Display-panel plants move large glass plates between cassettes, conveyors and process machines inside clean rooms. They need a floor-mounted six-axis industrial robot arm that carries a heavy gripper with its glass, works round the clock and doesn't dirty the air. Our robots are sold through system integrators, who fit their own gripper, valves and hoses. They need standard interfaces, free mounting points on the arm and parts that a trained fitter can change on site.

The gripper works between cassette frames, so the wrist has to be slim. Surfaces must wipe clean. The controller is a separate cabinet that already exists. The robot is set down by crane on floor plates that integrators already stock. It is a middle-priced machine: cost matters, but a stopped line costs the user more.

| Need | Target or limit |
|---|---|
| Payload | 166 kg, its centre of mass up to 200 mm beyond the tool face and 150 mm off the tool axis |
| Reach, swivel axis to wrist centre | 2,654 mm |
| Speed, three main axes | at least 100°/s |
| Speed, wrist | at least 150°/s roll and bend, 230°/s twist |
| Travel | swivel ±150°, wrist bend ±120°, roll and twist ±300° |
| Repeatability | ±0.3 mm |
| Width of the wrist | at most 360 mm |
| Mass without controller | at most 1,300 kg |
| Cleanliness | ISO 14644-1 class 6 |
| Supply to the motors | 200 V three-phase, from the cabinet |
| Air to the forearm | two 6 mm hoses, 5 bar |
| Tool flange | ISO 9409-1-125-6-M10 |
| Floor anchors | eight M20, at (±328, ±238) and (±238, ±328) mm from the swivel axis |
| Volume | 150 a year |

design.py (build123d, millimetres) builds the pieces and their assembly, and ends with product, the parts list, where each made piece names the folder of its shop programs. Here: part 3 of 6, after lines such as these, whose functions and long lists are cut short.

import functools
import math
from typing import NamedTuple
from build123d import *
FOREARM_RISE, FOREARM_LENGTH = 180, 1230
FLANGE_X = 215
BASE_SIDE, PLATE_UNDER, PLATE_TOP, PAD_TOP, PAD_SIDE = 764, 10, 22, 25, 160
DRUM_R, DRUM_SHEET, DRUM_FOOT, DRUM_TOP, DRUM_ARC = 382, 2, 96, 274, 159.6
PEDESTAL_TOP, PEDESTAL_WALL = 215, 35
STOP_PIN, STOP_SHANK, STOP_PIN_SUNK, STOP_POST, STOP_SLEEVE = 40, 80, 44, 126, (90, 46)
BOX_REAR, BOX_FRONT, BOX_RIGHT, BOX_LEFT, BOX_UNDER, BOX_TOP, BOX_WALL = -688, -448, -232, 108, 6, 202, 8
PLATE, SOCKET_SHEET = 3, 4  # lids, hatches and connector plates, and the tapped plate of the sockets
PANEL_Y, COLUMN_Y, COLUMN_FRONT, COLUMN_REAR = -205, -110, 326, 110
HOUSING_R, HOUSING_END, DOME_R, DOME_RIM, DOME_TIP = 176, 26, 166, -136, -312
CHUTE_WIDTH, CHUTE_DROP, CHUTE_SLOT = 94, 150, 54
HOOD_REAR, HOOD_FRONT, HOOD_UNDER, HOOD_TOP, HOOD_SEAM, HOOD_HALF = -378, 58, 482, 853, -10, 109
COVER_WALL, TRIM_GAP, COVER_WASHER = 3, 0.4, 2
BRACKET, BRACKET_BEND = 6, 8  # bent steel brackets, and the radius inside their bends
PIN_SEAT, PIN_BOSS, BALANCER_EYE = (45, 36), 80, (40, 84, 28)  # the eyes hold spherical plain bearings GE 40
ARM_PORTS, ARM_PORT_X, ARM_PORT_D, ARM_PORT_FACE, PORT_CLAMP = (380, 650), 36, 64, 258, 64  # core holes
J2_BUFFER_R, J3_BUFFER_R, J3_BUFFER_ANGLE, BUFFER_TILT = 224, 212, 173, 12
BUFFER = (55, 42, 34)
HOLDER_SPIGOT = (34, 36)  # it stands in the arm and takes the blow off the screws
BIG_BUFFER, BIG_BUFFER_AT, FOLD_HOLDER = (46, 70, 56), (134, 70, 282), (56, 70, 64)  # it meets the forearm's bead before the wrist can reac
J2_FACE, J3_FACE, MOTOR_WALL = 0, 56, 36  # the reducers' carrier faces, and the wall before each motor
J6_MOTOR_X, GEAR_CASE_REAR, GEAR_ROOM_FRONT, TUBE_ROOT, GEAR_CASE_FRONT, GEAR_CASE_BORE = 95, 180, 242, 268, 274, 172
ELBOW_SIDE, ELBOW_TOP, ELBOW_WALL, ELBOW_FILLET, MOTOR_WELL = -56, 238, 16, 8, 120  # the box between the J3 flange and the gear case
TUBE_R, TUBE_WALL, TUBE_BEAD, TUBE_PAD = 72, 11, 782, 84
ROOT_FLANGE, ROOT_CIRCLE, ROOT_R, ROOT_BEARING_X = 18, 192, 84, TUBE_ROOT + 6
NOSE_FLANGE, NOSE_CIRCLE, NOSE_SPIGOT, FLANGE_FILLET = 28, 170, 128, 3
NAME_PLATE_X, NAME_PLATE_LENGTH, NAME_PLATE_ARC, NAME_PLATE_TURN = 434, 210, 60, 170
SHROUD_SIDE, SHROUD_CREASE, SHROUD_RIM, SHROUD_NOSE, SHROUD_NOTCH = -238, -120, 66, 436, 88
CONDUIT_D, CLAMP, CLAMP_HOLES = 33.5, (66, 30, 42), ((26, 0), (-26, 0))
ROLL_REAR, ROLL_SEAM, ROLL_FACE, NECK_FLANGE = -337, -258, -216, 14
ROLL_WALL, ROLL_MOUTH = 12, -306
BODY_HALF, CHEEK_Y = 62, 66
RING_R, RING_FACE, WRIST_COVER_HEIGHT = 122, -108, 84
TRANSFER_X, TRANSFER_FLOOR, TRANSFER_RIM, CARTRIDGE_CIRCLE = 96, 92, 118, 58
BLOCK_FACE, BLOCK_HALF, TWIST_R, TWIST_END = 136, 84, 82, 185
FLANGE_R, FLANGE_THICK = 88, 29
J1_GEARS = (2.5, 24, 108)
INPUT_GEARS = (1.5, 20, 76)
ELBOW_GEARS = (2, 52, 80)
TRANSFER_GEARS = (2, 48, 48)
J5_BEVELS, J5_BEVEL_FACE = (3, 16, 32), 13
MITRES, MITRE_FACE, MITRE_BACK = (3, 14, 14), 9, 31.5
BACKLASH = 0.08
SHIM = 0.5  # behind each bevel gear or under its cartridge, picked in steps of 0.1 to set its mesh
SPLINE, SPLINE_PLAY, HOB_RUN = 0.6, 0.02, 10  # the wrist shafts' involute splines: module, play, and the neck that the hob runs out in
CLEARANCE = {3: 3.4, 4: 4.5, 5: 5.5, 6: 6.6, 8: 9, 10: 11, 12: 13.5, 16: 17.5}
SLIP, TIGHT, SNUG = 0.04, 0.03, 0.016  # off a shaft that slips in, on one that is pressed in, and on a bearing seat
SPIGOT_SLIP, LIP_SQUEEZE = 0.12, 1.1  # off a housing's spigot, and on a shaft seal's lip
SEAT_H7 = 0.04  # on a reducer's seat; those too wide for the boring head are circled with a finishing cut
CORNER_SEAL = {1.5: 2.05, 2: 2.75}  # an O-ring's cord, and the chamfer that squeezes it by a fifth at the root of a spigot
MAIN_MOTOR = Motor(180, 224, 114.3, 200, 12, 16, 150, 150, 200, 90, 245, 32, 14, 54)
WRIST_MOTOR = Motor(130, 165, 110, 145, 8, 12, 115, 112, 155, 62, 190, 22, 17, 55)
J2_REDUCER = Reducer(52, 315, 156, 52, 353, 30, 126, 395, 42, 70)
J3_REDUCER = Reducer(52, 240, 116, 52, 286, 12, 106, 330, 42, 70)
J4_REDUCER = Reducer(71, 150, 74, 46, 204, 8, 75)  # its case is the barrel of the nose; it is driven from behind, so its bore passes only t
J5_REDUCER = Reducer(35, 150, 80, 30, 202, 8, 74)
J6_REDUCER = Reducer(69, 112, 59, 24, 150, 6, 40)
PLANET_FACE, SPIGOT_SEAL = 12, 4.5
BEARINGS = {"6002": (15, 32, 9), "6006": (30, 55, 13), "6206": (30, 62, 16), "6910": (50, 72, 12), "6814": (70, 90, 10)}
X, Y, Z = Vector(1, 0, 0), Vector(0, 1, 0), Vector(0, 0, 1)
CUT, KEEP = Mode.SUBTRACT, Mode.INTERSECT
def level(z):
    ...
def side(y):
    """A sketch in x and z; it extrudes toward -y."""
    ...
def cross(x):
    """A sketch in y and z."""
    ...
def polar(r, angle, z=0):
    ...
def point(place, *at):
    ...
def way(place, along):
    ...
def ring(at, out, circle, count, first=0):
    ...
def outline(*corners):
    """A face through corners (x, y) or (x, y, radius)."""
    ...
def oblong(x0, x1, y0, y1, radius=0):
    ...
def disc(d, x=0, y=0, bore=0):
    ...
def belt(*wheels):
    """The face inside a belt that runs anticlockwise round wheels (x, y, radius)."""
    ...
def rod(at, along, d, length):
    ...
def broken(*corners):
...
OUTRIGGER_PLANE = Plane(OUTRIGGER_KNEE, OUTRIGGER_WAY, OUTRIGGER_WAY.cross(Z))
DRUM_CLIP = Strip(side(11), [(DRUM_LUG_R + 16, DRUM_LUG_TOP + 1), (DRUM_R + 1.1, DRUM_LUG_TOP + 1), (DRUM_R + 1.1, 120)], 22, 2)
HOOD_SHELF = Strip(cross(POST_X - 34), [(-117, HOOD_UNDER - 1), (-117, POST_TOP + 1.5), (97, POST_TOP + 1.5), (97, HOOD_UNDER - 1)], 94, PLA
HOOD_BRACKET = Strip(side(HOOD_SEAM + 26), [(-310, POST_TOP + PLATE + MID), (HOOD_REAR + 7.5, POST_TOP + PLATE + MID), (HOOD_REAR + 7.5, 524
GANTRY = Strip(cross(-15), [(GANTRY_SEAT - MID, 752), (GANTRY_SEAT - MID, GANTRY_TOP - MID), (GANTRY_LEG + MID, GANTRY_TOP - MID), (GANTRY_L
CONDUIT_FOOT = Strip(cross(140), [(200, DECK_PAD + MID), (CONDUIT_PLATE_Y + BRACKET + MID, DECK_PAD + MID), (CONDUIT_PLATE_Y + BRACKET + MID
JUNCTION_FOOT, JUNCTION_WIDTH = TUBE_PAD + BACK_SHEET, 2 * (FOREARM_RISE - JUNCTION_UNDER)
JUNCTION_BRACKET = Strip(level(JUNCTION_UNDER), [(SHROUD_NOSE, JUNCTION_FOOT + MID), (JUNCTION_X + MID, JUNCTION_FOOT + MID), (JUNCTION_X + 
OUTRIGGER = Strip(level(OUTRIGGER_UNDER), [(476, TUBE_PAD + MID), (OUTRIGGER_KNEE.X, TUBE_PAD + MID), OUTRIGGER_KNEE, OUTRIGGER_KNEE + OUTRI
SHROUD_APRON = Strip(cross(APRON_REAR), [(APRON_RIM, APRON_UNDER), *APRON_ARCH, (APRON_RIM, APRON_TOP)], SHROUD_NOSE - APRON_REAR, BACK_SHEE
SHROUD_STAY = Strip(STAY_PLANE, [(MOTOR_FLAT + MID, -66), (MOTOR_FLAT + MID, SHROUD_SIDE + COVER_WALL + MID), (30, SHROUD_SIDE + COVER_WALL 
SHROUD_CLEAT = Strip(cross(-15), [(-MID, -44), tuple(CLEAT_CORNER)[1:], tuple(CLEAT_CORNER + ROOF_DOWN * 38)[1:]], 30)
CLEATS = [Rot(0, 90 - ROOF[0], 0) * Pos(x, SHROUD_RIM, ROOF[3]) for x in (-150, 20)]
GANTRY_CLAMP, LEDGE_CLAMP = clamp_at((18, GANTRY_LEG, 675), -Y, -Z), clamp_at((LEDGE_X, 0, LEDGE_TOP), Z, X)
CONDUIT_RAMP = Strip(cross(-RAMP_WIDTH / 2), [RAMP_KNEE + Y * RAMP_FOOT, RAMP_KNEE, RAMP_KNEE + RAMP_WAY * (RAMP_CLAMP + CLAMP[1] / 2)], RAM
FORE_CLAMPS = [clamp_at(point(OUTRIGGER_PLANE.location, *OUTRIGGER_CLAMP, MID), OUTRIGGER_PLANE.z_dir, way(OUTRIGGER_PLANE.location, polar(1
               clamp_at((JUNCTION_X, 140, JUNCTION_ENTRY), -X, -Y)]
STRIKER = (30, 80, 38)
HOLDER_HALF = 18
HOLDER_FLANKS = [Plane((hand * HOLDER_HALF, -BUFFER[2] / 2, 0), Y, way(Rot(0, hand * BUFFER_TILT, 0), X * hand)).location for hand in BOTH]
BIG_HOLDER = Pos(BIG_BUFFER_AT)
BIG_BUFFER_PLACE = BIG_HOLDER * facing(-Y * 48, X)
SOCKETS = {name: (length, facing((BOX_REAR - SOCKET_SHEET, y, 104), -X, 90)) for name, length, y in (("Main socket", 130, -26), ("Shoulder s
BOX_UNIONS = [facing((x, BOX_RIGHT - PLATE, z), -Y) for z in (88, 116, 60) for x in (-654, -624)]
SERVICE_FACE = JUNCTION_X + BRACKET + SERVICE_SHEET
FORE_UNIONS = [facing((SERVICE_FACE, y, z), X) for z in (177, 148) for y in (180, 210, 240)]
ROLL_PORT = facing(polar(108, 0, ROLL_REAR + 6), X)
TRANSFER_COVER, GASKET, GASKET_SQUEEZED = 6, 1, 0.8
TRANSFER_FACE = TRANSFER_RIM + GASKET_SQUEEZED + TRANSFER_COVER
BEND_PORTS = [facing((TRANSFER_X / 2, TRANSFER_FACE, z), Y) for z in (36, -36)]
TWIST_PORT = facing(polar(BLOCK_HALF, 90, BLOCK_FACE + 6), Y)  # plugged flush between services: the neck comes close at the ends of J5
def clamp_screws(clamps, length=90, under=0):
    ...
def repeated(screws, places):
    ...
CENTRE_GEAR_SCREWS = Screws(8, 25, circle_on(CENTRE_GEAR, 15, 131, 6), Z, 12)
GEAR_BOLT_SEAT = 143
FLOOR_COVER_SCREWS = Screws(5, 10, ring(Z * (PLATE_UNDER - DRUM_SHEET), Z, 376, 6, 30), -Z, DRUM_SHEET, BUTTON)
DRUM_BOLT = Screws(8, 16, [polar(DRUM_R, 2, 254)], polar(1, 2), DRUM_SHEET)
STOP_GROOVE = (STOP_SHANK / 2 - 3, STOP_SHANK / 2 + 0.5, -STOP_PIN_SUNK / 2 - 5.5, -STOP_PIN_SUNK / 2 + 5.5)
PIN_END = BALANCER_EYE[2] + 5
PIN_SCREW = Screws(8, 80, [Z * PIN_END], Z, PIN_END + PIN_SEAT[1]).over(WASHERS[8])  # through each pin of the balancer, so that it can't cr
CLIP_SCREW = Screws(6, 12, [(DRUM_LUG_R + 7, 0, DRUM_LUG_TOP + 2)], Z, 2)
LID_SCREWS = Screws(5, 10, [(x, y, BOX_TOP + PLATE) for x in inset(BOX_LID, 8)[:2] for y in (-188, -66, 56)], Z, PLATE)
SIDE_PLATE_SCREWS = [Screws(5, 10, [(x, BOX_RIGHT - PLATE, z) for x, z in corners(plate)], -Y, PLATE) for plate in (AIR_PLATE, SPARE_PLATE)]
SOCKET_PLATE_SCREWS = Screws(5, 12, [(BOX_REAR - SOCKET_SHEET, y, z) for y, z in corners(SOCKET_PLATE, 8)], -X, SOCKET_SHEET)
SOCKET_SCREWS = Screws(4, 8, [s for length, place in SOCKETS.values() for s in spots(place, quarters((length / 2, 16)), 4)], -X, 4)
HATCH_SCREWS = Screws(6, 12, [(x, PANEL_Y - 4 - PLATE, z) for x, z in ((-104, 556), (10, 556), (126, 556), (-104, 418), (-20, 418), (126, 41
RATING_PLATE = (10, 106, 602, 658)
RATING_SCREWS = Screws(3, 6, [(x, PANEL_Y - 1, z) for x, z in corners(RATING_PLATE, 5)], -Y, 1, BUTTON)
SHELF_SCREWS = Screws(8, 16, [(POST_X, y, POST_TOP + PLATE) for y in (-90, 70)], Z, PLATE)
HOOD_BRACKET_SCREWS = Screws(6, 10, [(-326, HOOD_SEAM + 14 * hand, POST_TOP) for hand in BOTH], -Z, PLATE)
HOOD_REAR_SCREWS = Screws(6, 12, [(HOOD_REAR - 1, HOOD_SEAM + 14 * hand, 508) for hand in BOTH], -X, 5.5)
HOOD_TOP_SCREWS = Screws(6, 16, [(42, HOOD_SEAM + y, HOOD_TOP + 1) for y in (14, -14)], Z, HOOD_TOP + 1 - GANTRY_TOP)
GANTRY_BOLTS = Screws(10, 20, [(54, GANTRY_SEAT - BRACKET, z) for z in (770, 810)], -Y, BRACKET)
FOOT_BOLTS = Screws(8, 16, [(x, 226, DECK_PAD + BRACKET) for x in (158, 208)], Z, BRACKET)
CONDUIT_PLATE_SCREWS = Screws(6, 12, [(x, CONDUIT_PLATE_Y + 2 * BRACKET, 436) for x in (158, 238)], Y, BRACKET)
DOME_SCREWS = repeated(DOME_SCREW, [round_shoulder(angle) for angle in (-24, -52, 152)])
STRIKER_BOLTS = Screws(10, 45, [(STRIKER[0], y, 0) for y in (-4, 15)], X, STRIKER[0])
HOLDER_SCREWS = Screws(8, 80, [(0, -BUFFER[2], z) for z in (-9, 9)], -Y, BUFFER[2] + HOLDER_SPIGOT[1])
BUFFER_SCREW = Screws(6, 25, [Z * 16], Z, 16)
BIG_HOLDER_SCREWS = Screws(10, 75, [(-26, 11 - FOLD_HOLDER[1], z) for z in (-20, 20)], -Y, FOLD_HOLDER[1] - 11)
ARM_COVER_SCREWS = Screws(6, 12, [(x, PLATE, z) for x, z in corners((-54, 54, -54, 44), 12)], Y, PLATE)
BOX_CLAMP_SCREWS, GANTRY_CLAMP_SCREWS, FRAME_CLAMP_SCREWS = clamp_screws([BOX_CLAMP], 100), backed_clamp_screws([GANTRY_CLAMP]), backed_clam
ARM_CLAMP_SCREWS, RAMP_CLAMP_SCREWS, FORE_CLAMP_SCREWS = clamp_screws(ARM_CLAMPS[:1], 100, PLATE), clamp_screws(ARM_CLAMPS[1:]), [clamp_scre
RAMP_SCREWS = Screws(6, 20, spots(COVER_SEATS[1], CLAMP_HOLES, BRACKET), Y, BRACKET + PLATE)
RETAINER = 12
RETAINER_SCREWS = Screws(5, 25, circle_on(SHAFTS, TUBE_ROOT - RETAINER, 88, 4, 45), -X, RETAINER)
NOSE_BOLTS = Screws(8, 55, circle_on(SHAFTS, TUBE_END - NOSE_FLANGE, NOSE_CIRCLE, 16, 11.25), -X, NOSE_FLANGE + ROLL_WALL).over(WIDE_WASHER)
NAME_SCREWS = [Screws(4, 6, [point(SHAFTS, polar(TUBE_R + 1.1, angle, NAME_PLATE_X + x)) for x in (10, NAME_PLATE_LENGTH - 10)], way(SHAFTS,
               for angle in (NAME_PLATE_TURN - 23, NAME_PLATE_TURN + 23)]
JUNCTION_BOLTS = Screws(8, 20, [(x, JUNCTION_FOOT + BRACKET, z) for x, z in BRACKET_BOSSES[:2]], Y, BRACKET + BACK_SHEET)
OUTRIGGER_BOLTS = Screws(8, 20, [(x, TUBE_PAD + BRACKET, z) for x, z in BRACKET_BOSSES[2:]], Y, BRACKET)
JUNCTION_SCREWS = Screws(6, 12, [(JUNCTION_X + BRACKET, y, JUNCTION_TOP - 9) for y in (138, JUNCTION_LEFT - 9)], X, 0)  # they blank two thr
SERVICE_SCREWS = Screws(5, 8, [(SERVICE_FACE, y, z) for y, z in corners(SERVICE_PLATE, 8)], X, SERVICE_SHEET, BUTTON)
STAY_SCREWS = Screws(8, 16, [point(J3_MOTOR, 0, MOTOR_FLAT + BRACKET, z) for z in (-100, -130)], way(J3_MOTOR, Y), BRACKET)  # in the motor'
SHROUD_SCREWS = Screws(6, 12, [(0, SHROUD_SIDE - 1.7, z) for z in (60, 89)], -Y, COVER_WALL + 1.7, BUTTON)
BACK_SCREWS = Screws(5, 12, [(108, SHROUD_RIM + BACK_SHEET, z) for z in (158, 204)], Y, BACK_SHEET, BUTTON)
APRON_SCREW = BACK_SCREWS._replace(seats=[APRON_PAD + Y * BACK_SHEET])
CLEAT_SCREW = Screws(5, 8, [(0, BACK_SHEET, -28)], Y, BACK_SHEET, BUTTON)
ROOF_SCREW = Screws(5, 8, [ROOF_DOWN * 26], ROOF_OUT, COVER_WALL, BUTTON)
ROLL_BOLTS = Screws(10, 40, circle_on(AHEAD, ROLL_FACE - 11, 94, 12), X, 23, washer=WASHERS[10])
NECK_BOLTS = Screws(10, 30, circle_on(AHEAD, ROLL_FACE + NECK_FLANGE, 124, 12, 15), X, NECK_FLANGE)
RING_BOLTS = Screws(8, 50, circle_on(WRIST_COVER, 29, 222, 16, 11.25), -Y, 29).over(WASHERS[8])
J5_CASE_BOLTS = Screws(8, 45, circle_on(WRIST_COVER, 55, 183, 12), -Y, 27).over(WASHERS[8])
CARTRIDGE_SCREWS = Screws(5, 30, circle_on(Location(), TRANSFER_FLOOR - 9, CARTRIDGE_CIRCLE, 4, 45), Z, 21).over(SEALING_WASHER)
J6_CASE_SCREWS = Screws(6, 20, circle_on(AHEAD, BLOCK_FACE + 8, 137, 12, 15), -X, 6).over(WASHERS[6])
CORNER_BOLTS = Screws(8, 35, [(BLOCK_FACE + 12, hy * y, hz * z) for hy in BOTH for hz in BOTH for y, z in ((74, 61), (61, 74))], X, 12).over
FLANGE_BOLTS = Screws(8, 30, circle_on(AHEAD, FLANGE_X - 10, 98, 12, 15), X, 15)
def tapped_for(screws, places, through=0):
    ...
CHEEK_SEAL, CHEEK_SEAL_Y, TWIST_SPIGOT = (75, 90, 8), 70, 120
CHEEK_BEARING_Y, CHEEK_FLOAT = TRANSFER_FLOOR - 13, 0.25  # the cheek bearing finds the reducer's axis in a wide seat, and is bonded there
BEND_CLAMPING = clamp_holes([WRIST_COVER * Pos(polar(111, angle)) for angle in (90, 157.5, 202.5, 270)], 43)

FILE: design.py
BEND_CUTS = [
    *BEND_CLAMPING,
    Flat(side(RING_FACE) * disc(264, bore=180), -Y),
    Seat(Y * RING_FACE, -Y, J5_REDUCER.case + SEAT_H7, 39, 1, J5_REDUCER.case - 4),
    plug_window(J5_REDUCER, J5_UNIT), zero_seat((0, CHEEK_Y + 9, -66), -Z),
    Flat(side(TRANSFER_RIM) * transfer_outline(71), Y),
    Seat(Y * TRANSFER_FLOOR, Y, CHEEK_SEAL[1] + CHEEK_FLOAT, TRANSFER_FLOOR - CHEEK_BEARING_Y + 0.5, 0.5, 84),
    Seat(Y * (CHEEK_BEARING_Y - 0.5), Y, CHEEK_SEAL[1] - SNUG, CHEEK_BEARING_Y - 0.5 - CHEEK_SEAL_Y, 0, 84),
    Seat(Vector(TRANSFER_X, TRANSFER_FLOOR, 0), Y, 76, TRANSFER_FLOOR - BODY_HALF, 0, 66),
    Seat(Vector(TRANSFER_X, BODY_HALF, 0), Y, 48, 31, 1, 42),
    Flat(cross(BLOCK_FACE) * oblong(-BLOCK_HALF - 4, BLOCK_HALF + 0.5, -BLOCK_HALF - 4, BLOCK_HALF + 4, 11), X),
    Seat(X * BLOCK_FACE, X, TWIST_SPIGOT, 7, CORNER_SEAL[1.5], 52), TWIST_DOWEL.slot(AHEAD),
    *RING_BOLTS.tapped(), *CORNER_BOLTS.tapped(), *tapped_for(CARTRIDGE_SCREWS, CARTRIDGES[1:]),
]
TRANSFER_SCREWS = Screws(5, 16, [(x + 60 * math.cos(math.radians(a)), TRANSFER_FACE, hand * 60 * math.sin(math.radians(a)))
                                 for x, a in ((0, 150), (0, 90), (TRANSFER_X / 2, 90), (TRANSFER_X, 90), (TRANSFER_X, 30)) for hand in BOTH], Y, TRANSFER_FACE - TRANSFER_RIM)
BEND_CUTS += TRANSFER_SCREWS.tapped()


def make_bend_housing():
    with BuildPart() as housing:
        add(bend_form())
        add(bend_room(), mode=CUT)
        machine(BEND_CUTS)
    return housing.part


# ================================================================ formed covers as trimmed
DOME_SLOT = Flat(level(12 - CHUTE_DROP) * oblong(-CHUTE_SLOT / 2, CHUTE_SLOT / 2, DOME_TIP + 12, DOME_RIM + 20, 12), -Z, 34)  # it slides on over the motor's plugs
DOME_CUTS = [DOME_SLOT, *[hole for screws in DOME_SCREWS for hole in screws.on(Pos(SHOULDER)).clear()]]


def make_shoulder_dome():
    with BuildPart() as dome:
        add(dome_form())
        add(dome_form(COVER_WALL, 1), mode=CUT)
        machine(DOME_CUTS)
    return dome.part


HOOD = Pos(0, HOOD_SEAM, 0)


def hood_cuts(hand):
    notch = Flat(side(hand * (HOOD_HALF - COVER_WALL - 1)) * oblong(16, HOOD_FRONT + 20, HOOD_UNDER - 20, 832, 8), Y * hand, 5)
    return [notch, *[hole for screws in (HOOD_REAR_SCREWS, HOOD_TOP_SCREWS) for hole in screws.on(HOOD).clear() if hole.at.Y * hand > 0]]


def make_right_hood():
    with BuildPart() as hood:
        add(hood_form())
        add(hood_form(COVER_WALL, 1), mode=CUT)
        extrude(side(-TRIM_GAP) * oblong(HOOD_REAR - 1, HOOD_FRONT, HOOD_UNDER, HOOD_TOP + 1), HOOD_HALF + 2, mode=KEEP)
        machine(hood_cuts(-1))
    return hood.part


def make_left_hood():
    with BuildPart() as hood:
        mirror(make_right_hood(), Plane.XZ)
    return hood.part


ROOF_SCREWS = repeated(ROOF_SCREW, CLEATS)
SHROUD_CUTS = [
    Flat(cross(SHROUD_NOSE - 20) * belt((0, FOREARM_RISE, SHROUD_NOTCH), (SHROUD_RIM + 6, FOREARM_RISE - SHROUD_NOTCH + 8, 8), (SHROUD_RIM + 6, FOREARM_RISE + SHROUD_NOTCH - 8, 8)), X, 21),
    *[hole for screws in (SHROUD_SCREWS, *ROOF_SCREWS) for hole in screws.clear()],
]


def make_elbow_shroud():
    with BuildPart() as shroud:
        add(shroud_form(0, -TRIM_GAP))
        add(shroud_form(COVER_WALL, 1), mode=CUT)
        machine(SHROUD_CUTS)
    return shroud.part


# ================================================================ sheet pieces
def plate(face, thickness, holes=()):
    with BuildPart() as sheet:
        extrude(face, thickness)
        machine(holes)
    return sheet.part


def bracket(strip, holes):
    with BuildPart() as bent:
        extrude(strip.section(), strip.width, dir=strip.plane.z_dir)
        for tab in strip.tabs:
            extrude(tab, strip.thickness / 2, both=True)
        machine(holes)
    return bent.part


def make_drum_wall():
    with BuildPart() as wall:
        revolve(Plane.XZ * oblong(DRUM_R - DRUM_SHEET, DRUM_R, DRUM_FOOT, DRUM_TOP), Axis.Z, DRUM_ARC)
        machine(DRUM_BOLT.clear())
    return wall.part


NAME_PLATE = SHAFTS * Location((0, 0, NAME_PLATE_X), NAME_PLATE_TURN - NAME_PLATE_ARC / 2)
NAME_PLATE_R = TUBE_R + 0.1
NAME_PLATE_HOLES = [hole for screws in NAME_SCREWS for hole in screws.on(NAME_PLATE).clear()]


def make_name_plate():
    with BuildPart() as sheet:
        revolve(Plane.XZ * oblong(NAME_PLATE_R, NAME_PLATE_R + 1, 0, NAME_PLATE_LENGTH), Axis.Z, NAME_PLATE_ARC)
        machine(NAME_PLATE_HOLES)
    return sheet.part


def make_floor_cover():
    return plate(level(PLATE_UNDER - DRUM_SHEET) * disc(398), DRUM_SHEET, FLOOR_COVER_SCREWS.clear())


def make_box_lid():
    return plate(level(BOX_TOP) * oblong(*BOX_LID, 4), PLATE, LID_SCREWS.clear())


def union_holes(places, depth):
    return [Hole(place.position, way(place, Z), 14.5, depth + 1) for place in places]


def make_air_plate():
    return plate(side(BOX_RIGHT) * oblong(*AIR_PLATE, 4), PLATE, SIDE_PLATE_SCREWS[0].clear() + union_holes(BOX_UNIONS, PLATE))


def make_service_plate():
    return plate(cross(SERVICE_FACE - SERVICE_SHEET) * oblong(*SERVICE_PLATE, 4), SERVICE_SHEET, SERVICE_SCREWS.clear() + union_holes(FORE_UNIONS, SERVICE_SHEET))


def make_spare_plate():
    return plate(side(BOX_RIGHT) * oblong(*SPARE_PLATE, 4), PLATE, SIDE_PLATE_SCREWS[1].clear())


SOCKET_PLATE_HOLES = SOCKET_PLATE_SCREWS.clear() + SOCKET_SCREWS.tapped(SOCKET_SHEET)


def make_socket_plate():
    with BuildPart() as sheet:
        extrude(cross(BOX_REAR - SOCKET_SHEET) * oblong(*SOCKET_PLATE, 4), SOCKET_SHEET)
        extrude([place * oblong(9 - length / 2, length / 2 - 9, -17.5, 17.5, 2) for length, place in SOCKETS.values()], -SOCKET_SHEET, mode=CUT)
        machine(SOCKET_PLATE_HOLES)
    return sheet.part


def make_hatch():
    return plate(side(PANEL_Y - 4) * oblong(*HATCH, 5), PLATE, HATCH_SCREWS.clear())


def make_rating_plate():
    return plate(side(PANEL_Y) * oblong(*RATING_PLATE, 2), 1, RATING_SCREWS.clear())


def make_arm_cover():
    under_clamp = [Hole(Vector(x, PLATE, PORT_CLAMP), Y, CLEARANCE[6], PLATE + 1) for x, _ in CLAMP_HOLES]
    return plate(side(PLATE) * oblong(-52, 52, -52, 82, 10), PLATE, ARM_COVER_SCREWS.clear() + under_clamp)


CONDUIT_PLATE_HOLES = FRAME_CLAMP_SCREWS._replace(grip=BRACKET).clear() + CONDUIT_PLATE_SCREWS.tapped(BRACKET)


def make_conduit_plate():
    edge = outline((120, 418, 8), (270, 418, 10), (298, 432, 10), (302, 456, 10), (350, 498, 60), (356, 560, 8), (396, 566, 10), (396, 602, 10), (364, 626, 10), (280, 626, 10), (120, 540, 10))
    return plate(side(CONDUIT_PLATE_Y + BRACKET) * edge, BRACKET, CONDUIT_PLATE_HOLES)


CLAMP_PLATE_HOLES = GANTRY_CLAMP_SCREWS.on(GANTRY_CLAMP).tapped(BRACKET)


def make_clamp_plate():
    length, width, height = CLAMP
    return plate(level(2 * height) * oblong(-length / 2, length / 2, -width / 2, width / 2, 6), BRACKET, CLAMP_PLATE_HOLES)


CLEAT_SCREWS = repeated(CLEAT_SCREW, CLEATS)


def make_shroud_back():
    edge = outline((128, 90), (128, ELBOW_TOP + 4, 4), (174, ELBOW_TOP + 4, 6), (174, BACK_SEAM, 4), (SHROUD_NOSE, BACK_SEAM, 2), (SHROUD_NOSE, 326, 22), (364, 398, 22), (-207, 407, 22), (-299, 178, 22), (-254, 98), (-261, -45, 22), (-66, -156, 22), (0, 0))
    with BuildPart() as sheet:
        extrude(side(SHROUD_RIM + BACK_SHEET) * edge, BACK_SHEET)
        add(rod(Vector(), Y, J3_REDUCER.case + 36, 100), mode=CUT)
        machine([hole for screws in (BACK_SCREWS, *CLEAT_SCREWS) for hole in screws.clear()])
    return sheet.part


TRANSFER_COVER_HOLES = TRANSFER_SCREWS.clear() + [oil_port(place, TRANSFER_COVER + 1) for place in BEND_PORTS]


def make_transfer_cover():
    return plate(side(TRANSFER_FACE) * transfer_outline(67), TRANSFER_COVER, TRANSFER_COVER_HOLES)


def make_transfer_gasket():
    return plate(side(TRANSFER_RIM + GASKET) * Face(transfer_outline(67).outer_wire(), [transfer_outline(53).outer_wire()]), GASKET, TRANSFER_SCREWS.clear())


def make_cross_shim():  # it lies under a cartridge's flange, so a mesh is set with nothing pressed apart
    return plate(level(BODY_HALF) * disc(74, bore=48.4), SHIM, CARTRIDGE_SCREWS.clear())


DRUM_CLIP_HOLES = CLIP_SCREW.clear()
HOOD_SHELF_HOLES = SHELF_SCREWS.clear() + HOOD_BRACKET_SCREWS.clear()
HOOD_BRACKET_HOLES = HOOD_BRACKET_SCREWS.tapped(BRACKET) + HOOD_REAR_SCREWS.tapped(BRACKET)
GANTRY_HOLES = GANTRY_BOLTS.clear() + HOOD_TOP_SCREWS.tapped(BRACKET) + GANTRY_CLAMP_SCREWS._replace(grip=BRACKET).clear()
CONDUIT_FOOT_HOLES = FOOT_BOLTS.clear() + CONDUIT_PLATE_SCREWS.clear()
JUNCTION_BRACKET_HOLES = [Flat(cross(JUNCTION_X) * oblong(*SERVICE_WINDOW, 6), X, BRACKET), *JUNCTION_BOLTS.clear(),
                          *[hole for screws in (FORE_CLAMP_SCREWS[1], SERVICE_SCREWS, JUNCTION_SCREWS) for hole in screws.tapped(BRACKET)]]
CONDUIT_RAMP_HOLES = RAMP_SCREWS.on(ARM_COVERS[1]).clear() + RAMP_CLAMP_SCREWS.on(ARM_COVERS[1]).tapped(BRACKET)
USER_CLAMP = OUTRIGGER_PLANE.location * Pos(172, 102, MID)  # two spare threads on the outrigger take a clamp for the gripper's hoses
OUTRIGGER_HOLES = OUTRIGGER_BOLTS.clear() + clamp_screws([FORE_CLAMPS[0], USER_CLAMP]).tapped(BRACKET)
SHROUD_APRON_HOLES = [Hole(Vector(x, JUNCTION_FOOT, z), Y, CLEARANCE[JUNCTION_BOLTS.d], BACK_SHEET + 1) for x, z in BRACKET_BOSSES[:2]] + APRON_SCREW.clear()
SHROUD_STAY_HOLES = STAY_SCREWS.clear() + SHROUD_SCREWS.tapped(BRACKET)
SHROUD_CLEAT_HOLES = CLEAT_SCREW.tapped(BRACKET) + ROOF_SCREW.tapped(BRACKET)


def make_drum_clip():
    return bracket(DRUM_CLIP, DRUM_CLIP_HOLES)


def make_hood_shelf():
    return bracket(HOOD_SHELF, HOOD_SHELF_HOLES)


def make_hood_bracket():
    return bracket(HOOD_BRACKET, HOOD_BRACKET_HOLES)


def make_gantry():
    return bracket(GANTRY, GANTRY_HOLES)


def make_conduit_foot():
    return bracket(CONDUIT_FOOT, CONDUIT_FOOT_HOLES)


def make_conduit_ramp():
    return bracket(CONDUIT_RAMP, CONDUIT_RAMP_HOLES)


def make_junction_bracket():
    return bracket(JUNCTION_BRACKET, JUNCTION_BRACKET_HOLES)


def make_outrigger():
    return bracket(OUTRIGGER, OUTRIGGER_HOLES)


def make_shroud_apron():
    return bracket(SHROUD_APRON, SHROUD_APRON_HOLES)


def make_shroud_stay():
    return bracket(SHROUD_STAY, SHROUD_STAY_HOLES)


def make_shroud_cleat():
    return bracket(SHROUD_CLEAT, SHROUD_CLEAT_HOLES)


# ================================================================ blocks of the end stops
STRIKER_CUTS = STRIKER_BOLTS.clear()


def make_striker():
    with BuildPart() as block:
        extrude(cross(0) * oblong(-14, STRIKER[1] - 14, -STRIKER[2] / 2, STRIKER[2] / 2), STRIKER[0])
        machine(STRIKER_CUTS)
    return block.part


HOLDER_REACH = HOLDER_SPIGOT[1] - 1
BUFFER_HOLDER_CUTS = [Flat(side(0) * disc(76, bore=HOLDER_SPIGOT[0] - SLIP), Y, HOLDER_REACH), *HOLDER_SCREWS.clear(), *tapped_for(BUFFER_SCREW, HOLDER_FLANKS)]


def holder_blank():
    half, lean = BUFFER[1] / 2, BUFFER[1] / 2 * math.tan(math.radians(BUFFER_TILT))
    wedge = outline((lean - HOLDER_HALF, -half), (HOLDER_HALF - lean, -half), (HOLDER_HALF + lean, half), (-HOLDER_HALF - lean, half))
    return Solid.extrude(side(HOLDER_REACH) * wedge, -Y * (HOLDER_REACH + BUFFER[2]))


def make_buffer_holder():
    with BuildPart() as holder:
        add(holder_blank())
        machine(BUFFER_HOLDER_CUTS)
    return holder.part


FOLD_HOLDER_CUTS = BIG_HOLDER_SCREWS.clear(11) + tapped_for(BUFFER_SCREW, [BIG_HOLDER.inverse() * BIG_BUFFER_PLACE])


def make_fold_holder():
    with BuildPart() as holder:
        extrude(side(0) * oblong(-FOLD_HOLDER[0], 0, -FOLD_HOLDER[2] / 2, FOLD_HOLDER[2] / 2), FOLD_HOLDER[1])
        machine(FOLD_HOLDER_CUTS)
    return holder.part


# ================================================================ turned pieces: each profile starts at the bore's lower end
def turned(profile, grooves=()):
    revolve(Plane.XZ * outline(*profile), Axis.Z)
    for floor, mouth, z0, z1 in grooves:
        revolve(Plane.XZ * oblong(min(floor, mouth), max(floor, mouth), z0, z1), Axis.Z, mode=CUT)


def hobbed(module, teeth, z0, z1, backlash=BACKLASH):
    extrude(level(z0) * Face(Wire.make_circle(module * (teeth / 2 + 2)), [toothed(module, teeth, backlash).outer_wire()]), z1 - z0, dir=Z, mode=CUT)


def tip(module, teeth):
    return module * (teeth / 2 + 1) - 0.05


CIRCLIPS = {15: (14.3, 1), 22: (21, 1.2), 30: (28.6, 1.5), 32: (30.3, 1.5), 40: (37.5, 1.75), 50: (47, 2)}  # DIN 471: groove, thickness


def clip_groove(d, z, toward=1):
    floor, thickness = CIRCLIPS[d]
    return floor / 2, d / 2 + 0.5, *sorted((z, z + toward * (thickness + 0.1)))


CABLE_TUBE = broken((44, 0, 2), (50.045, 0, 1), (50.045, PEDESTAL_WALL), (54, PEDESTAL_WALL), (54, 43), (50, 43), (50, 226, 1.5), (44, 226, 2))


def make_cable_tube():
    with BuildPart() as tube:
        turned(CABLE_TUBE)
    return tube.part


STOP_PIN_PROFILE = broken((0, -STOP_PIN_SUNK), ((STOP_SHANK - SPIGOT_SLIP) / 2, -STOP_PIN_SUNK, 1), ((STOP_SHANK - SPIGOT_SLIP) / 2, 0, 0.5), (STOP_PIN / 2, 0, 2),
                          (STOP_PIN / 2, STOP_SLEEVE[1] + 6, 1), (0, STOP_SLEEVE[1] + 6))
STOP_PIN_GROOVES = [STOP_GROOVE, clip_groove(STOP_PIN, STOP_SLEEVE[1])]


def make_stop_pin():
    """It bears the drive's 27 kN, and bends at 90 kN, before its socket yields. With the left drum wall off and its screw out, it lifts clear under the deck"""
    return shaft(STOP_PIN_PROFILE, STOP_PIN_GROOVES, ())


BALANCER_PIN = broken((0, -PIN_SEAT[1]), (PIN_SEAT[0] / 2 + TIGHT, -PIN_SEAT[1], 1), (PIN_SEAT[0] / 2 + TIGHT, 0), ((BALANCER_EYE[0] - SLIP) / 2, 0), ((BALANCER_EYE[0] - SLIP) / 2, PIN_END, 1), (0, PIN_END))
BALANCER_PIN_GROOVES, BALANCER_PIN_CUTS = [clip_groove(*BALANCER_EYE[::2])], [Hole(Z * PIN_END, Z, 12, 20, "tapped", True), *PIN_SCREW.clear()]  # the thread is for a puller


def make_balancer_pin():
    return shaft(BALANCER_PIN, BALANCER_PIN_GROOVES, BALANCER_PIN_CUTS)


CENTRE_GEAR_TIP = tip(*J1_GEARS[::2])
CENTRE_GEAR_BLANK = broken((75, 0, 0.5), (CENTRE_GEAR_TIP, 0), (CENTRE_GEAR_TIP, 27), (114, 27), (110, 15), (56, 15), (56, 3), (75, 3))
CENTRE_GEAR_CUTS = CENTRE_GEAR_SCREWS.on(CENTRE_GEAR).clear()


def make_centre_gear():
    with BuildPart() as gear:
        turned(CENTRE_GEAR_BLANK)
        machine(CENTRE_GEAR_CUTS)
        hobbed(*J1_GEARS[::2], -1, 29)
    return gear.part


def hub_gear(bore, hub, top, z0, step, z1):
    """A blank whose hub runs from z0 to step, and whose teeth run on to z1."""
    return broken((bore / 2, z0, 0.5), (hub / 2, z0, 0.5), (hub / 2, step), (top, step), (top, z1), (bore / 2, z1, 0.5))


J1_PINION = hub_gear(MAIN_MOTOR.shaft, 50, tip(*J1_GEARS[:2]), MAIN_MOTOR.shoulder, 29, MAIN_MOTOR.clip)
WRIST_PINION = hub_gear(WRIST_MOTOR.shaft, 40, tip(*ELBOW_GEARS[:2]), WRIST_MOTOR.shoulder, WRIST_MOTOR.clip - GEAR_FACE, WRIST_MOTOR.clip)
# The gear room is shut toward the forearm by two seals: one in the bearing's retainer, on a ground track ring, and one in the J5 wheel's collar, on the outer shaft
ROOT_SEAL, SEAL_TRACK, SHAFT_SEAL, SEAL_LEAD = (55, 72, 8), (50, 55, 20), (50, 62, 7), 4
WHEEL_TIP, WHEEL_HUB, J4_HUB = tip(*ELBOW_GEARS[::2]), 3 + GEAR_FACE, ROOT_BEARING_X - SEAL_TRACK[2] - J4_WHEEL_X
WHEEL_COLLAR, OUTER_CLIP = WHEEL_HUB + SEAL_LEAD + SHAFT_SEAL[2], J4_WHEEL_X + SEAL_LEAD
J4_WHEEL = broken((25, 0, 0.5), (31, 0, 0.5), (31, J4_HUB - GEAR_FACE), (WHEEL_TIP, J4_HUB - GEAR_FACE), (WHEEL_TIP, J4_HUB), (38, J4_HUB, 0.5), (38, J4_HUB - SEAL_LEAD), (25, J4_HUB - SEAL_LEAD, 0.5))

J5_SPUR = broken((15, 0, 0.5), (19, 0, 0.5), (19, 3), (WHEEL_TIP, 3), (WHEEL_TIP, WHEEL_HUB), (35, WHEEL_HUB), (35, WHEEL_COLLAR, 0.5), (SHAFT_SEAL[1] / 2, WHEEL_COLLAR, 0.5),
                 (SHAFT_SEAL[1] / 2, WHEEL_HUB + SEAL_LEAD), (27, WHEEL_HUB + SEAL_LEAD), (27, WHEEL_HUB), (15, WHEEL_HUB, 0.5))
TRANSFER_GEAR = hub_gear(15, 22, tip(*TRANSFER_GEARS[:2]), TRANSFER_FLOOR, TRANSFER_FLOOR + 4, TRANSFER_FLOOR + 4 + GEAR_FACE)
TRANSFER_GEAR_CUTS = [Hole(at, Z, 10, GEAR_FACE + 1) for at in ring(Z * (TRANSFER_FLOOR + 4 + GEAR_FACE), Z, CARTRIDGE_CIRCLE, 4, 45)]  # to lift it by, and to reach the cartridge's screws


def span(profile):
    return min(z for _, z in profile), max(z for _, z in profile)


def keyed_gear(blank, module, teeth, bore, cuts=()):
    z0, z1 = span(blank)
    with BuildPart() as gear:
        turned(blank)
        add(keyway(bore, z0, z1), mode=CUT)
        machine(cuts)
        hobbed(module, teeth, z0, z1 + 1)
    return gear.part


def make_j1_pinion():
    return keyed_gear(J1_PINION, *J1_GEARS[:2], MAIN_MOTOR.shaft)


def make_wrist_pinion():
    return keyed_gear(WRIST_PINION, *ELBOW_GEARS[:2], WRIST_MOTOR.shaft)


def make_j4_wheel():
    return keyed_gear(J4_WHEEL, *ELBOW_GEARS[::2], 50)


def make_j5_wheel():
    return keyed_gear(J5_SPUR, *ELBOW_GEARS[::2], 30)


def make_transfer_gear():
    return keyed_gear(TRANSFER_GEAR, *TRANSFER_GEARS[:2], 15, TRANSFER_GEAR_CUTS)


INPUT_SOCKET = 62


def input_teeth(unit):
    """Where they begin and end, from the motor's face."""
    return MOTOR_WALL + unit.planets() - 4, MOTOR_WALL + unit.planets() + PLANET_FACE + 2


def input_blank(unit):
    """The profile, and the grooves where hob and broach run out."""
    (start, end), top = input_teeth(unit), tip(*INPUT_GEARS[:2])
    return (broken((16, MAIN_MOTOR.shoulder, 0.5), (24.5, MAIN_MOTOR.shoulder, 1), (24.5, 70), (top, 76), (top, end), (7, end), (7, GEAR_BOLT_SEAT), (4.5, GEAR_BOLT_SEAT), (4.5, INPUT_SOCKET), (16, INPUT_SOCKET)),
            [(12.5, 17, start - 18, start), (20, 15.5, INPUT_SOCKET - 8, INPUT_SOCKET)])


def input_gear(unit):
    start, end = input_teeth(unit)
    with BuildPart() as gear:
        turned(*input_blank(unit))
        add(keyway(MAIN_MOTOR.shaft, MAIN_MOTOR.shoulder, INPUT_SOCKET - 6), mode=CUT)
        hobbed(*INPUT_GEARS[:2], start - 1, end + 1)
    return gear.part


def make_j2_input_gear():
    return input_gear(J2_REDUCER)


def make_j3_input_gear():
    return input_gear(J3_REDUCER)


def from_elbow(ends):
    return tuple(FOREARM_LENGTH - end for end in ends[::-1])


NEEDLE, SEALED_NEEDLE, SPINDLE_SEAL = (15, 21, 12), (15, 21, 16), (15, 21, 3)
THRUST_BEARING, TAIL_WASHER = 5.75, (15.1, 25, 1.5)  # the mitre's thrust goes into the first; the second runs dry, and bears only the spindle's weight
TAIL_SHIM, END_FLOAT = (15.1, 21, 1), 0.1  # once the mesh is set, this shim is picked from 0.3 to 1.7 for a float of 0.05 to 0.15
NEEDLE_SEAT, PINION_TAIL = (NEEDLE[1] - TIGHT) / 2, PINION_SPLINE[1]
OUTER_END, SPINDLE_END = FOREARM_LENGTH - 331, FOREARM_LENGTH - 17
# its tail is a cone of 20 degrees that opens the shaft seal's lip
OUTER_SHAFT = broken((19, OUTER_TAIL, 1), (23, OUTER_TAIL), (25 + SNUG / 2, OUTER_TAIL + 5.5), (25 + SNUG / 2, ROOT_BEARING_X + 12), (26, ROOT_BEARING_X + 12), (26, OUTER_END - 30),
                     (25 - SLIP / 2, OUTER_END - 30), (25 - SLIP / 2, OUTER_END, 1), (19, OUTER_END, 0.5))
OUTER_GROOVES, OUTER_KEYS = [clip_groove(50, OUTER_CLIP, -1)], (OUTER_CLIP + 15, OUTER_END - 14)
MIDDLE_TEETH, SLEEVE_SEAT = from_elbow(MIDDLE_SPLINE), 31
MIDDLE_END, MIDDLE_STEP, MIDDLE_KEY = MIDDLE_TEETH[1], MIDDLE_TEETH[0] - HOB_RUN - 10, J5_WHEEL_X + 9.5
MIDDLE_NEEDLES = (MIDDLE_TAIL + 4, MIDDLE_END - 70)  # they carry the inner shaft, so that it would whirl only at 3900 rpm
MIDDLE_SEAL = MIDDLE_NEEDLES[0] + SEALED_NEEDLE[2]  # it keeps the elbow's oil from between the middle and inner shafts
MIDDLE_SHAFT = broken((NEEDLE_SEAT, MIDDLE_TAIL, 0.5), (15 + SNUG / 2, MIDDLE_TAIL, 0.5), (15 + SNUG / 2, J5_WHEEL_X + WHEEL_HUB), (16, J5_WHEEL_X + WHEEL_HUB), (16, MIDDLE_STEP),
                      ((SLEEVE_SEAT + TIGHT) / 2, MIDDLE_STEP), ((SLEEVE_SEAT + TIGHT) / 2, MIDDLE_STEP + 9), (BIG_SPLINE.tip(), MIDDLE_STEP + 10), (BIG_SPLINE.tip(), MIDDLE_END, 1),
                      (10.7, MIDDLE_END, 0.5), (10.7, MIDDLE_NEEDLES[1] + 18), (NEEDLE_SEAT, MIDDLE_NEEDLES[1] + 17), (NEEDLE_SEAT, MIDDLE_NEEDLES[1]), (8.5, MIDDLE_NEEDLES[1]),
                      (8.5, MIDDLE_SEAL + SPINDLE_SEAL[2]), (NEEDLE_SEAT, MIDDLE_SEAL + SPINDLE_SEAL[2]))
MIDDLE_GROOVES = [clip_groove(30, J5_WHEEL_X - 13, -1), BIG_SPLINE.neck(MIDDLE_TEETH[0], -1)]
INNER_TEETH, SPINDLE_TEETH = [(INNER_TAIL, MIDDLE_NEEDLES[0] - HOB_RUN), from_elbow(INNER_SPLINE)], from_elbow(SPINDLE_SPLINE)
INNER_END, SPINDLE_STEP = INNER_TEETH[1][1], FOREARM_LENGTH - MITRE_BACK


def splined_end(end, start):
    """A shaft of 15 from its end, over the spline, into the neck behind it."""
    return [(0, end), (SMALL_SPLINE.tip(), end, 1.2), (SMALL_SPLINE.tip(), start), (SMALL_SPLINE.d / 2, start + math.copysign(HOB_RUN, start - end))]


INNER_SHAFT = broken(*splined_end(*INNER_TEETH[0]), *splined_end(*INNER_TEETH[1][::-1])[::-1])
SPINDLE = broken(*splined_end(*SPINDLE_TEETH), (7.5, SPINDLE_STEP), (6 + SNUG / 2, SPINDLE_STEP), (6 + SNUG / 2, SPINDLE_END, 0.5), (0, SPINDLE_END))
SLEEVE_PIN, SPINDLE_CLIP, MITRE_KEY = Z * (INNER_END - 8), PINION_TAIL + END_FLOAT + TAIL_WASHER[2] + TAIL_SHIM[2], 24.5
INNER_GROOVES, INNER_CUTS = [SMALL_SPLINE.neck(INNER_TEETH[0][1]), SMALL_SPLINE.neck(INNER_TEETH[1][0], -1)], [Hole(SLEEVE_PIN + X * 7.5, X, 3, 16, "reamed")]
SPINDLE_GROOVES, SPINDLE_CUTS = [SMALL_SPLINE.neck(SPINDLE_TEETH[1]), clip_groove(15, FOREARM_LENGTH - SPINDLE_CLIP, -1)], [keyseat(12, FOREARM_LENGTH - MITRE_KEY)]
OUTER_CUTS, MIDDLE_CUTS = [keyseat(50, z) for z in OUTER_KEYS], [keyseat(30, MIDDLE_KEY)]
CROSS_KEY, CROSS_CLIP = TRANSFER_FLOOR + 9, span(TRANSFER_GEAR)[1]
CROSS_SEAT, CROSS_END, CROSS_COLLAR = 15.01, 14.98, MITRE_BACK + 2  # the bearings are pressed on at the bench; the transfer gear slips on by hand
CROSS_SHAFT = broken((0, 17), (6 + SNUG / 2, 17, 0.5), (6 + SNUG / 2, MITRE_BACK), (9.25, MITRE_BACK), (9.25, CROSS_COLLAR), (CROSS_SEAT / 2, CROSS_COLLAR), (CROSS_SEAT / 2, TRANSFER_FLOOR),
                     (CROSS_END / 2, TRANSFER_FLOOR), (CROSS_END / 2, CROSS_CLIP + 4, 0.5), (0, CROSS_CLIP + 4))
CROSS_GROOVES, CROSS_CUTS = [clip_groove(15, CROSS_CLIP)], [keyseat(12, MITRE_KEY), keyseat(15, CROSS_KEY)]


def shaft(profile, grooves, cuts, spline=None, lengths=()):
    with BuildPart() as piece:
        turned(profile, grooves)
        for ends in lengths:
            spline.hobbed(*ends)
        machine(cuts)
    return piece.part


def make_outer_shaft():
    return shaft(OUTER_SHAFT, OUTER_GROOVES, OUTER_CUTS)


def make_middle_shaft():
    return shaft(MIDDLE_SHAFT, MIDDLE_GROOVES, MIDDLE_CUTS, BIG_SPLINE, [MIDDLE_TEETH])


def make_inner_shaft():
    return shaft(INNER_SHAFT, INNER_GROOVES, INNER_CUTS, SMALL_SPLINE, INNER_TEETH)


def make_wrist_spindle():
    return shaft(SPINDLE, SPINDLE_GROOVES, SPINDLE_CUTS, SMALL_SPLINE, [SPINDLE_TEETH])


def make_cross_shaft():
    return shaft(CROSS_SHAFT, CROSS_GROOVES, CROSS_CUTS)


SLEEVE_TEETH, SLEEVE_END = (PINION_SPLINE[0] + 3, MIDDLE_SPLINE[1]), FOREARM_LENGTH - MIDDLE_STEP
SLEEVE = broken((BIG_SPLINE.bore(), SLEEVE_TEETH[0], 1.5), (18, SLEEVE_TEETH[0], 1), (18, SLEEVE_END, 0.5), (SLEEVE_SEAT / 2, SLEEVE_END, 0.3), (SLEEVE_SEAT / 2, SLEEVE_TEETH[1]), (BIG_SPLINE.bore(), SLEEVE_TEETH[1]))
INNER_SLEEVE = broken((SMALL_SPLINE.bore(), INNER_TEETH[1][0], 1.5), (10.5, INNER_TEETH[1][0], 0.5), (10.5, SPINDLE_TEETH[1], 0.5), (SMALL_SPLINE.bore(), SPINDLE_TEETH[1], 1.5))
INNER_SLEEVE_CUTS = [Hole(SLEEVE_PIN + X * 10.5, X, 3, 22, "reamed")]


def make_shaft_sleeve():
    with BuildPart() as sleeve:
        turned(SLEEVE)
        BIG_SPLINE.broached(*SLEEVE_TEETH)
    return sleeve.part


def make_inner_sleeve():
    with BuildPart() as sleeve:
        turned(INNER_SLEEVE)
        SMALL_SPLINE.broached(*span(INNER_SLEEVE))
        machine(INNER_SLEEVE_CUTS)
    return sleeve.part


MITRE, BEVEL_PINION, BEVEL_WHEEL = Bevel(*MITRES, MITRE_FACE), Bevel(*J5_BEVELS, J5_BEVEL_FACE), Bevel(J5_BEVELS[0], *J5_BEVELS[:0:-1], J5_BEVEL_FACE)
MITRE_HUB = (14, 26)  # its radius, and where it leaves the teeth; it is kept soft
MITRE_BLANK = broken((6, MITRE.rim()[0][1], 0.3), *MITRE.rim(), MITRE_HUB, (MITRE_HUB[0], MITRE_BACK, 0.5), (6, MITRE_BACK, 0.5))
PINION_NOSE, PINION_CLIP = MITRE_BACK + SHIM + THRUST_BEARING, PINION_SEATS[1] + BEARINGS["6206"][2] + SHIM
PINION_NEEDLES = (PINION_NOSE + 0.5, PINION_TAIL - SPINDLE_SEAL[2] - NEEDLE[2] - 0.5)
BEVEL_PINION_BLANK = broken((NEEDLE_SEAT, PINION_NOSE, 0.5), (BEVEL_PINION.rim()[0][0], PINION_NOSE), *BEVEL_PINION.rim()[1:], (18, 52), (18, PINION_SEATS[0]), (15 + SNUG / 2, PINION_SEATS[0]),
                            (15 + SNUG / 2, PINION_SPLINE[0] - HOB_RUN), (BIG_SPLINE.tip(), PINION_SPLINE[0] - 2), (BIG_SPLINE.tip(), PINION_TAIL, 1.2), (NEEDLE_SEAT, PINION_TAIL, 0.3),
                            (NEEDLE_SEAT, PINION_NEEDLES[1]), (8.5, PINION_NEEDLES[1]), (8.5, PINION_NEEDLES[0] + NEEDLE[2]), (NEEDLE_SEAT, PINION_NEEDLES[0] + NEEDLE[2]))
BEVEL_PINION_GROOVES = [clip_groove(30, PINION_CLIP), BIG_SPLINE.neck(PINION_SPLINE[0], -1)]
WHEEL_BACK, WHEEL_KEY = 46, 36.5
BEVEL_WHEEL_BLANK = broken((10 - TIGHT / 2, 26, 0.5), (30, 26), *BEVEL_WHEEL.rim(), (43, 33), (20, 33), (20, WHEEL_BACK, 0.5), (10 - TIGHT / 2, WHEEL_BACK, 0.5))


def make_mitre_gear():
    with BuildPart() as gear:
        turned(MITRE_BLANK)
        add(keyway(12, *span(MITRE_BLANK)), mode=CUT)
        add(MITRE.gaps(), mode=CUT)
    return gear.part


def make_bevel_pinion():
    with BuildPart() as gear:
        turned(BEVEL_PINION_BLANK, BEVEL_PINION_GROOVES)
        BIG_SPLINE.hobbed(*PINION_SPLINE)
        add(BEVEL_PINION.gaps(), mode=CUT)
    return gear.part


def make_bevel_wheel():
    with BuildPart() as gear:
        turned(BEVEL_WHEEL_BLANK)
        add(keyway(20, *span(BEVEL_WHEEL_BLANK)), mode=CUT)
        add(BEVEL_WHEEL.gaps(), mode=CUT)
    return gear.part


SPACER = broken((15.25, PINION_SEATS[0] + 13, 0.3), (18, PINION_SEATS[0] + 13, 0.3), (18, PINION_SEATS[1] - SHIM, 0.3), (15.25, PINION_SEATS[1] - SHIM, 0.3))


def make_bearing_spacer():
    return shaft(SPACER, (), ())


RETAINER_REAR = TUBE_ROOT - RETAINER
ROOT_SEAL_X = RETAINER_REAR + ROOT_SEAL[2]
BEARING_RETAINER = broken((ROOT_SEAL[1] / 2, RETAINER_REAR, 1), (51, RETAINER_REAR, 0.5), (51, TUBE_ROOT, 0.5), (36 - SLIP / 2, TUBE_ROOT), (36 - SLIP / 2, ROOT_BEARING_X, 0.5),
                          (32, ROOT_BEARING_X, 0.5), (32, ROOT_SEAL_X), (ROOT_SEAL[1] / 2, ROOT_SEAL_X))
RETAINER_CUTS = RETAINER_SCREWS.on(SHAFTS).clear()


def make_bearing_retainer():
    return shaft(BEARING_RETAINER, (), RETAINER_CUTS)


def ring_groove(d, z):
    """For an O-ring of 2 on a spigot."""
    return d / 2 - 1.6, d / 2 + 0.5, z - 1.3, z + 1.3


# The roll flange clamps the pinion's rear bearing through this ring, whose seal keeps the oil in the wrist; it goes on last, over a fitting sleeve on the spline
PINION_SEAL, NECK_SPIGOT = (30, 47, 7), 4
HOLDER_ENDS = (PINION_SEATS[1] + BEARINGS["6206"][2], -ROLL_FACE - NECK_SPIGOT)
PINION_SEAL_Z, HOLDER_RING_Z = HOLDER_ENDS[1] - 2, HOLDER_ENDS[1] - 5
SEAL_HOLDER = broken((27, HOLDER_ENDS[0], 0.3), (31 - SLIP / 2, HOLDER_ENDS[0], 0.5), (31 - SLIP / 2, HOLDER_ENDS[1], 0.5), (20, HOLDER_ENDS[1], 0.3), (20, PINION_SEAL_Z),
                     (PINION_SEAL[1] / 2, PINION_SEAL_Z), (PINION_SEAL[1] / 2, HOLDER_ENDS[0] + 3, 0.7), (27, HOLDER_ENDS[0] + 3))
SEAL_HOLDER_GROOVES = [ring_groove(62, HOLDER_RING_Z)]


def make_seal_holder():
    return shaft(SEAL_HOLDER, SEAL_HOLDER_GROOVES, ())


CARTRIDGE_SEATS, CARTRIDGE_FLANGE, CARTRIDGE_RING_Z = (CROSS_COLLAR, TRANSFER_FLOOR - 9), BODY_HALF + SHIM, BODY_HALF - 8
CARTRIDGE_BORE, CHEEK_SEAT, FLOATING_SEAT = 16 + SLIP / 2, 35 + SNUG / 2, CARTRIDGE_SEATS[1] - 0.5
CARTRIDGE = broken((CARTRIDGE_BORE, CARTRIDGE_SEATS[0], 0.5), (24 - SLIP / 2, CARTRIDGE_SEATS[0], 0.5), (24 - SLIP / 2, CARTRIDGE_FLANGE), (CHEEK_SEAL[0] / 2, CARTRIDGE_FLANGE), (CHEEK_SEAL[0] / 2, CHEEK_BEARING_Y, 0.5),
                   (CHEEK_SEAT, CHEEK_BEARING_Y), (CHEEK_SEAT, TRANSFER_FLOOR, 0.5), (CARTRIDGE_BORE, TRANSFER_FLOOR, 0.5), (CARTRIDGE_BORE, FLOATING_SEAT), (13.5, FLOATING_SEAT),
                   (13.5, CARTRIDGE_SEATS[0] + 9), (CARTRIDGE_BORE, CARTRIDGE_SEATS[0] + 9))
CARTRIDGE_GROOVES = [ring_groove(48, CARTRIDGE_RING_Z)]
CARTRIDGE_CUTS = [*CARTRIDGE_SCREWS.clear(9), *[Hole(at, Z, 6, 12, "tapped", True) for at in ring(Z * TRANSFER_FLOOR, Z, 52, 2)]]  # two threads for a puller
CROSS_SPACER = broken((7.75, CARTRIDGE_SEATS[0] + 9, 0.2), (9.5, CARTRIDGE_SEATS[0] + 9, 0.3), (9.5, CARTRIDGE_SEATS[1], 0.3), (7.75, CARTRIDGE_SEATS[1], 0.2))


def make_bearing_cartridge():
    return shaft(CARTRIDGE, CARTRIDGE_GROOVES, CARTRIDGE_CUTS)


def make_cross_spacer():
    return shaft(CROSS_SPACER, (), ())


INPUT_SEAL, INPUT_SEAL_X = (65, 90, 10), ROLL_REAR - 11
ROLL_SEAT, ROLL_SPIGOT = (J4_REDUCER.case + SEAT_H7) / 2, (NOSE_SPIGOT - SPIGOT_SLIP) / 2
ROLL_HOUSING = broken((45, INPUT_SEAL_X, 0.5), (54, INPUT_SEAL_X, 1), (54, ROLL_REAR - 7), (ROLL_SPIGOT, ROLL_REAR - 7, 0.5), (ROLL_SPIGOT, ROLL_REAR), (108, ROLL_REAR, 2), (108, ROLL_MOUTH - 6),
                      (104, ROLL_MOUTH), (ROLL_SEAT, ROLL_MOUTH, 1), (ROLL_SEAT, ROLL_REAR + ROLL_WALL), (42, ROLL_REAR + ROLL_WALL), (42, ROLL_REAR - 1), (45, ROLL_REAR - 1))
ROLL_HOUSING_CUTS = [*[Hole(Vector(s.X, s.Y, ROLL_REAR), -Z, CLEARANCE[8], ROLL_WALL + 0.5) for s in NOSE_BOLTS.on(NOSE).seats],
                     Dowel(NOSE_DOWEL.at - Z * ROLL_WALL / 2, Z, NOSE_DOWEL.d, 2 * ROLL_WALL).slot(Location()),
                     port(ROLL_PORT, 10, blind=True), Hole(point(ROLL_PORT, 0, 0, -13), X, 5, 54), zero_seat((0, -108, ROLL_REAR + ROLL_WALL / 2), -Y)]
ROLL_FLANGE = broken((J4_REDUCER.carrier / 2, ROLL_SEAM + 2, 0.5), (100, ROLL_SEAM + 2, 1), (100, ROLL_SEAM + 14), (92, ROLL_SEAM + 18), (82, ROLL_FACE), (31 - SLIP / 2, ROLL_FACE),
                     (31 - SLIP / 2, ROLL_FACE + NECK_SPIGOT, 0.5), (27, ROLL_FACE + NECK_SPIGOT), (27, ROLL_SEAM + 8), (J4_REDUCER.carrier / 2, ROLL_SEAM + 8))
ROLL_FLANGE_CUTS = [*ROLL_BOLTS.on(AHEAD).clear(13), *NECK_BOLTS.on(AHEAD).tapped(), NECK_DOWEL.seat(), CARRIER_DOWELS[J4_REDUCER].slot(AHEAD.inverse() * J4_UNIT),
                    zero_seat((0, -100, ROLL_SEAM + 8), -Y)]
ROUND_COVER = broken(((J5_REDUCER.case + SEAT_H7) / 2, 0, 1), (RING_R, 0, 1.5), (RING_R, 30), (118, 36), (104, 46), (88, WRIST_COVER_HEIGHT - 4), (83, WRIST_COVER_HEIGHT), (0, WRIST_COVER_HEIGHT),
                     (0, 72), (68, 72), (80, 56), (80, 28), ((J5_REDUCER.case + SEAT_H7) / 2, 28))
ROUND_COVER_CUTS = [*RING_BOLTS.on(WRIST_COVER).clear(22), *J5_CASE_BOLTS.on(WRIST_COVER).clear(29),
                    *[Seat(at, Z, 9, 16) for at in ring(Z * 46, Z, 224, 4)]]
TWIST_HOUSING = broken((57, BLOCK_FACE - 4), ((TWIST_SPIGOT - SPIGOT_SLIP) / 2, BLOCK_FACE - 4, 0.5), ((TWIST_SPIGOT - SPIGOT_SLIP) / 2, BLOCK_FACE), (106, BLOCK_FACE), (106, BLOCK_FACE + 12, 1),
                       (TWIST_R, BLOCK_FACE + 12), (TWIST_R, TWIST_END, 0.5), (J6_REDUCER.case / 2, TWIST_END, 1), (J6_REDUCER.case / 2, BLOCK_FACE + 14), (57, BLOCK_FACE + 14))
INDEX_SEAT, INDEX_SLOT = 5 - TWIST_R, (-26, 26, 156, 163)
TWIST_HOUSING_CUTS = [*[Flat(level(BLOCK_FACE + 12.5) * Rot(0, 0, 90 * k) * oblong(BLOCK_HALF, 110, -80, 80, 11), -Z, 13) for k in range(4)],
                      Flat(cross(INDEX_SEAT) * oblong(*INDEX_SLOT, 3.5), -X, 6),
                      port(TWIST_PORT, 10, blind=True), Hole(point(TWIST_PORT, 0, 0, -13), Y, 5, 15), plug_window(J6_REDUCER, AHEAD.inverse() * J6_UNIT), zero_seat((0, -BLOCK_HALF, BLOCK_FACE + 6), -Y),
                      *J6_CASE_SCREWS.on(AHEAD).clear(8), *CORNER_BOLTS.on(AHEAD).clear_from_joint(12), TWIST_DOWEL.seat()]
TOOL_FLANGE = broken((56, FLANGE_REAR, 0.5), (FLANGE_R, FLANGE_REAR, 1), (FLANGE_R, FLANGE_X, 1.5), (40, FLANGE_X, 1), (40, FLANGE_X - 8), (20, FLANGE_X - 8), (20, FLANGE_REAR + 4), (56, FLANGE_REAR + 4))
# the threads, 80 H7 bore and 10 H7 dowel hole of ISO 9409-1-125-6-M10, in a rim wide enough for the 160 circle of the next size
TOOL_FLANGE_CUTS = [*[cut._replace(at=cut.at + Z * 10, depth=26) if isinstance(cut, Hole) else cut for cut in FLANGE_BOLTS.on(AHEAD).clear(10)],
                    *[Hole(at, Z, 10, 16, "tapped", True) for circle in (125, 160) for at in ring(Z * FLANGE_X, Z, circle, 6)],
                    *[Hole(polar(circle / 2, 90, FLANGE_X), Z, 10, 12, "reamed", True) for circle in (125, 160)],
                    CARRIER_DOWELS[J6_REDUCER].slot(AHEAD.inverse() * J6_UNIT), zero_seat((0, -FLANGE_R, FLANGE_REAR + 10), -Y)]
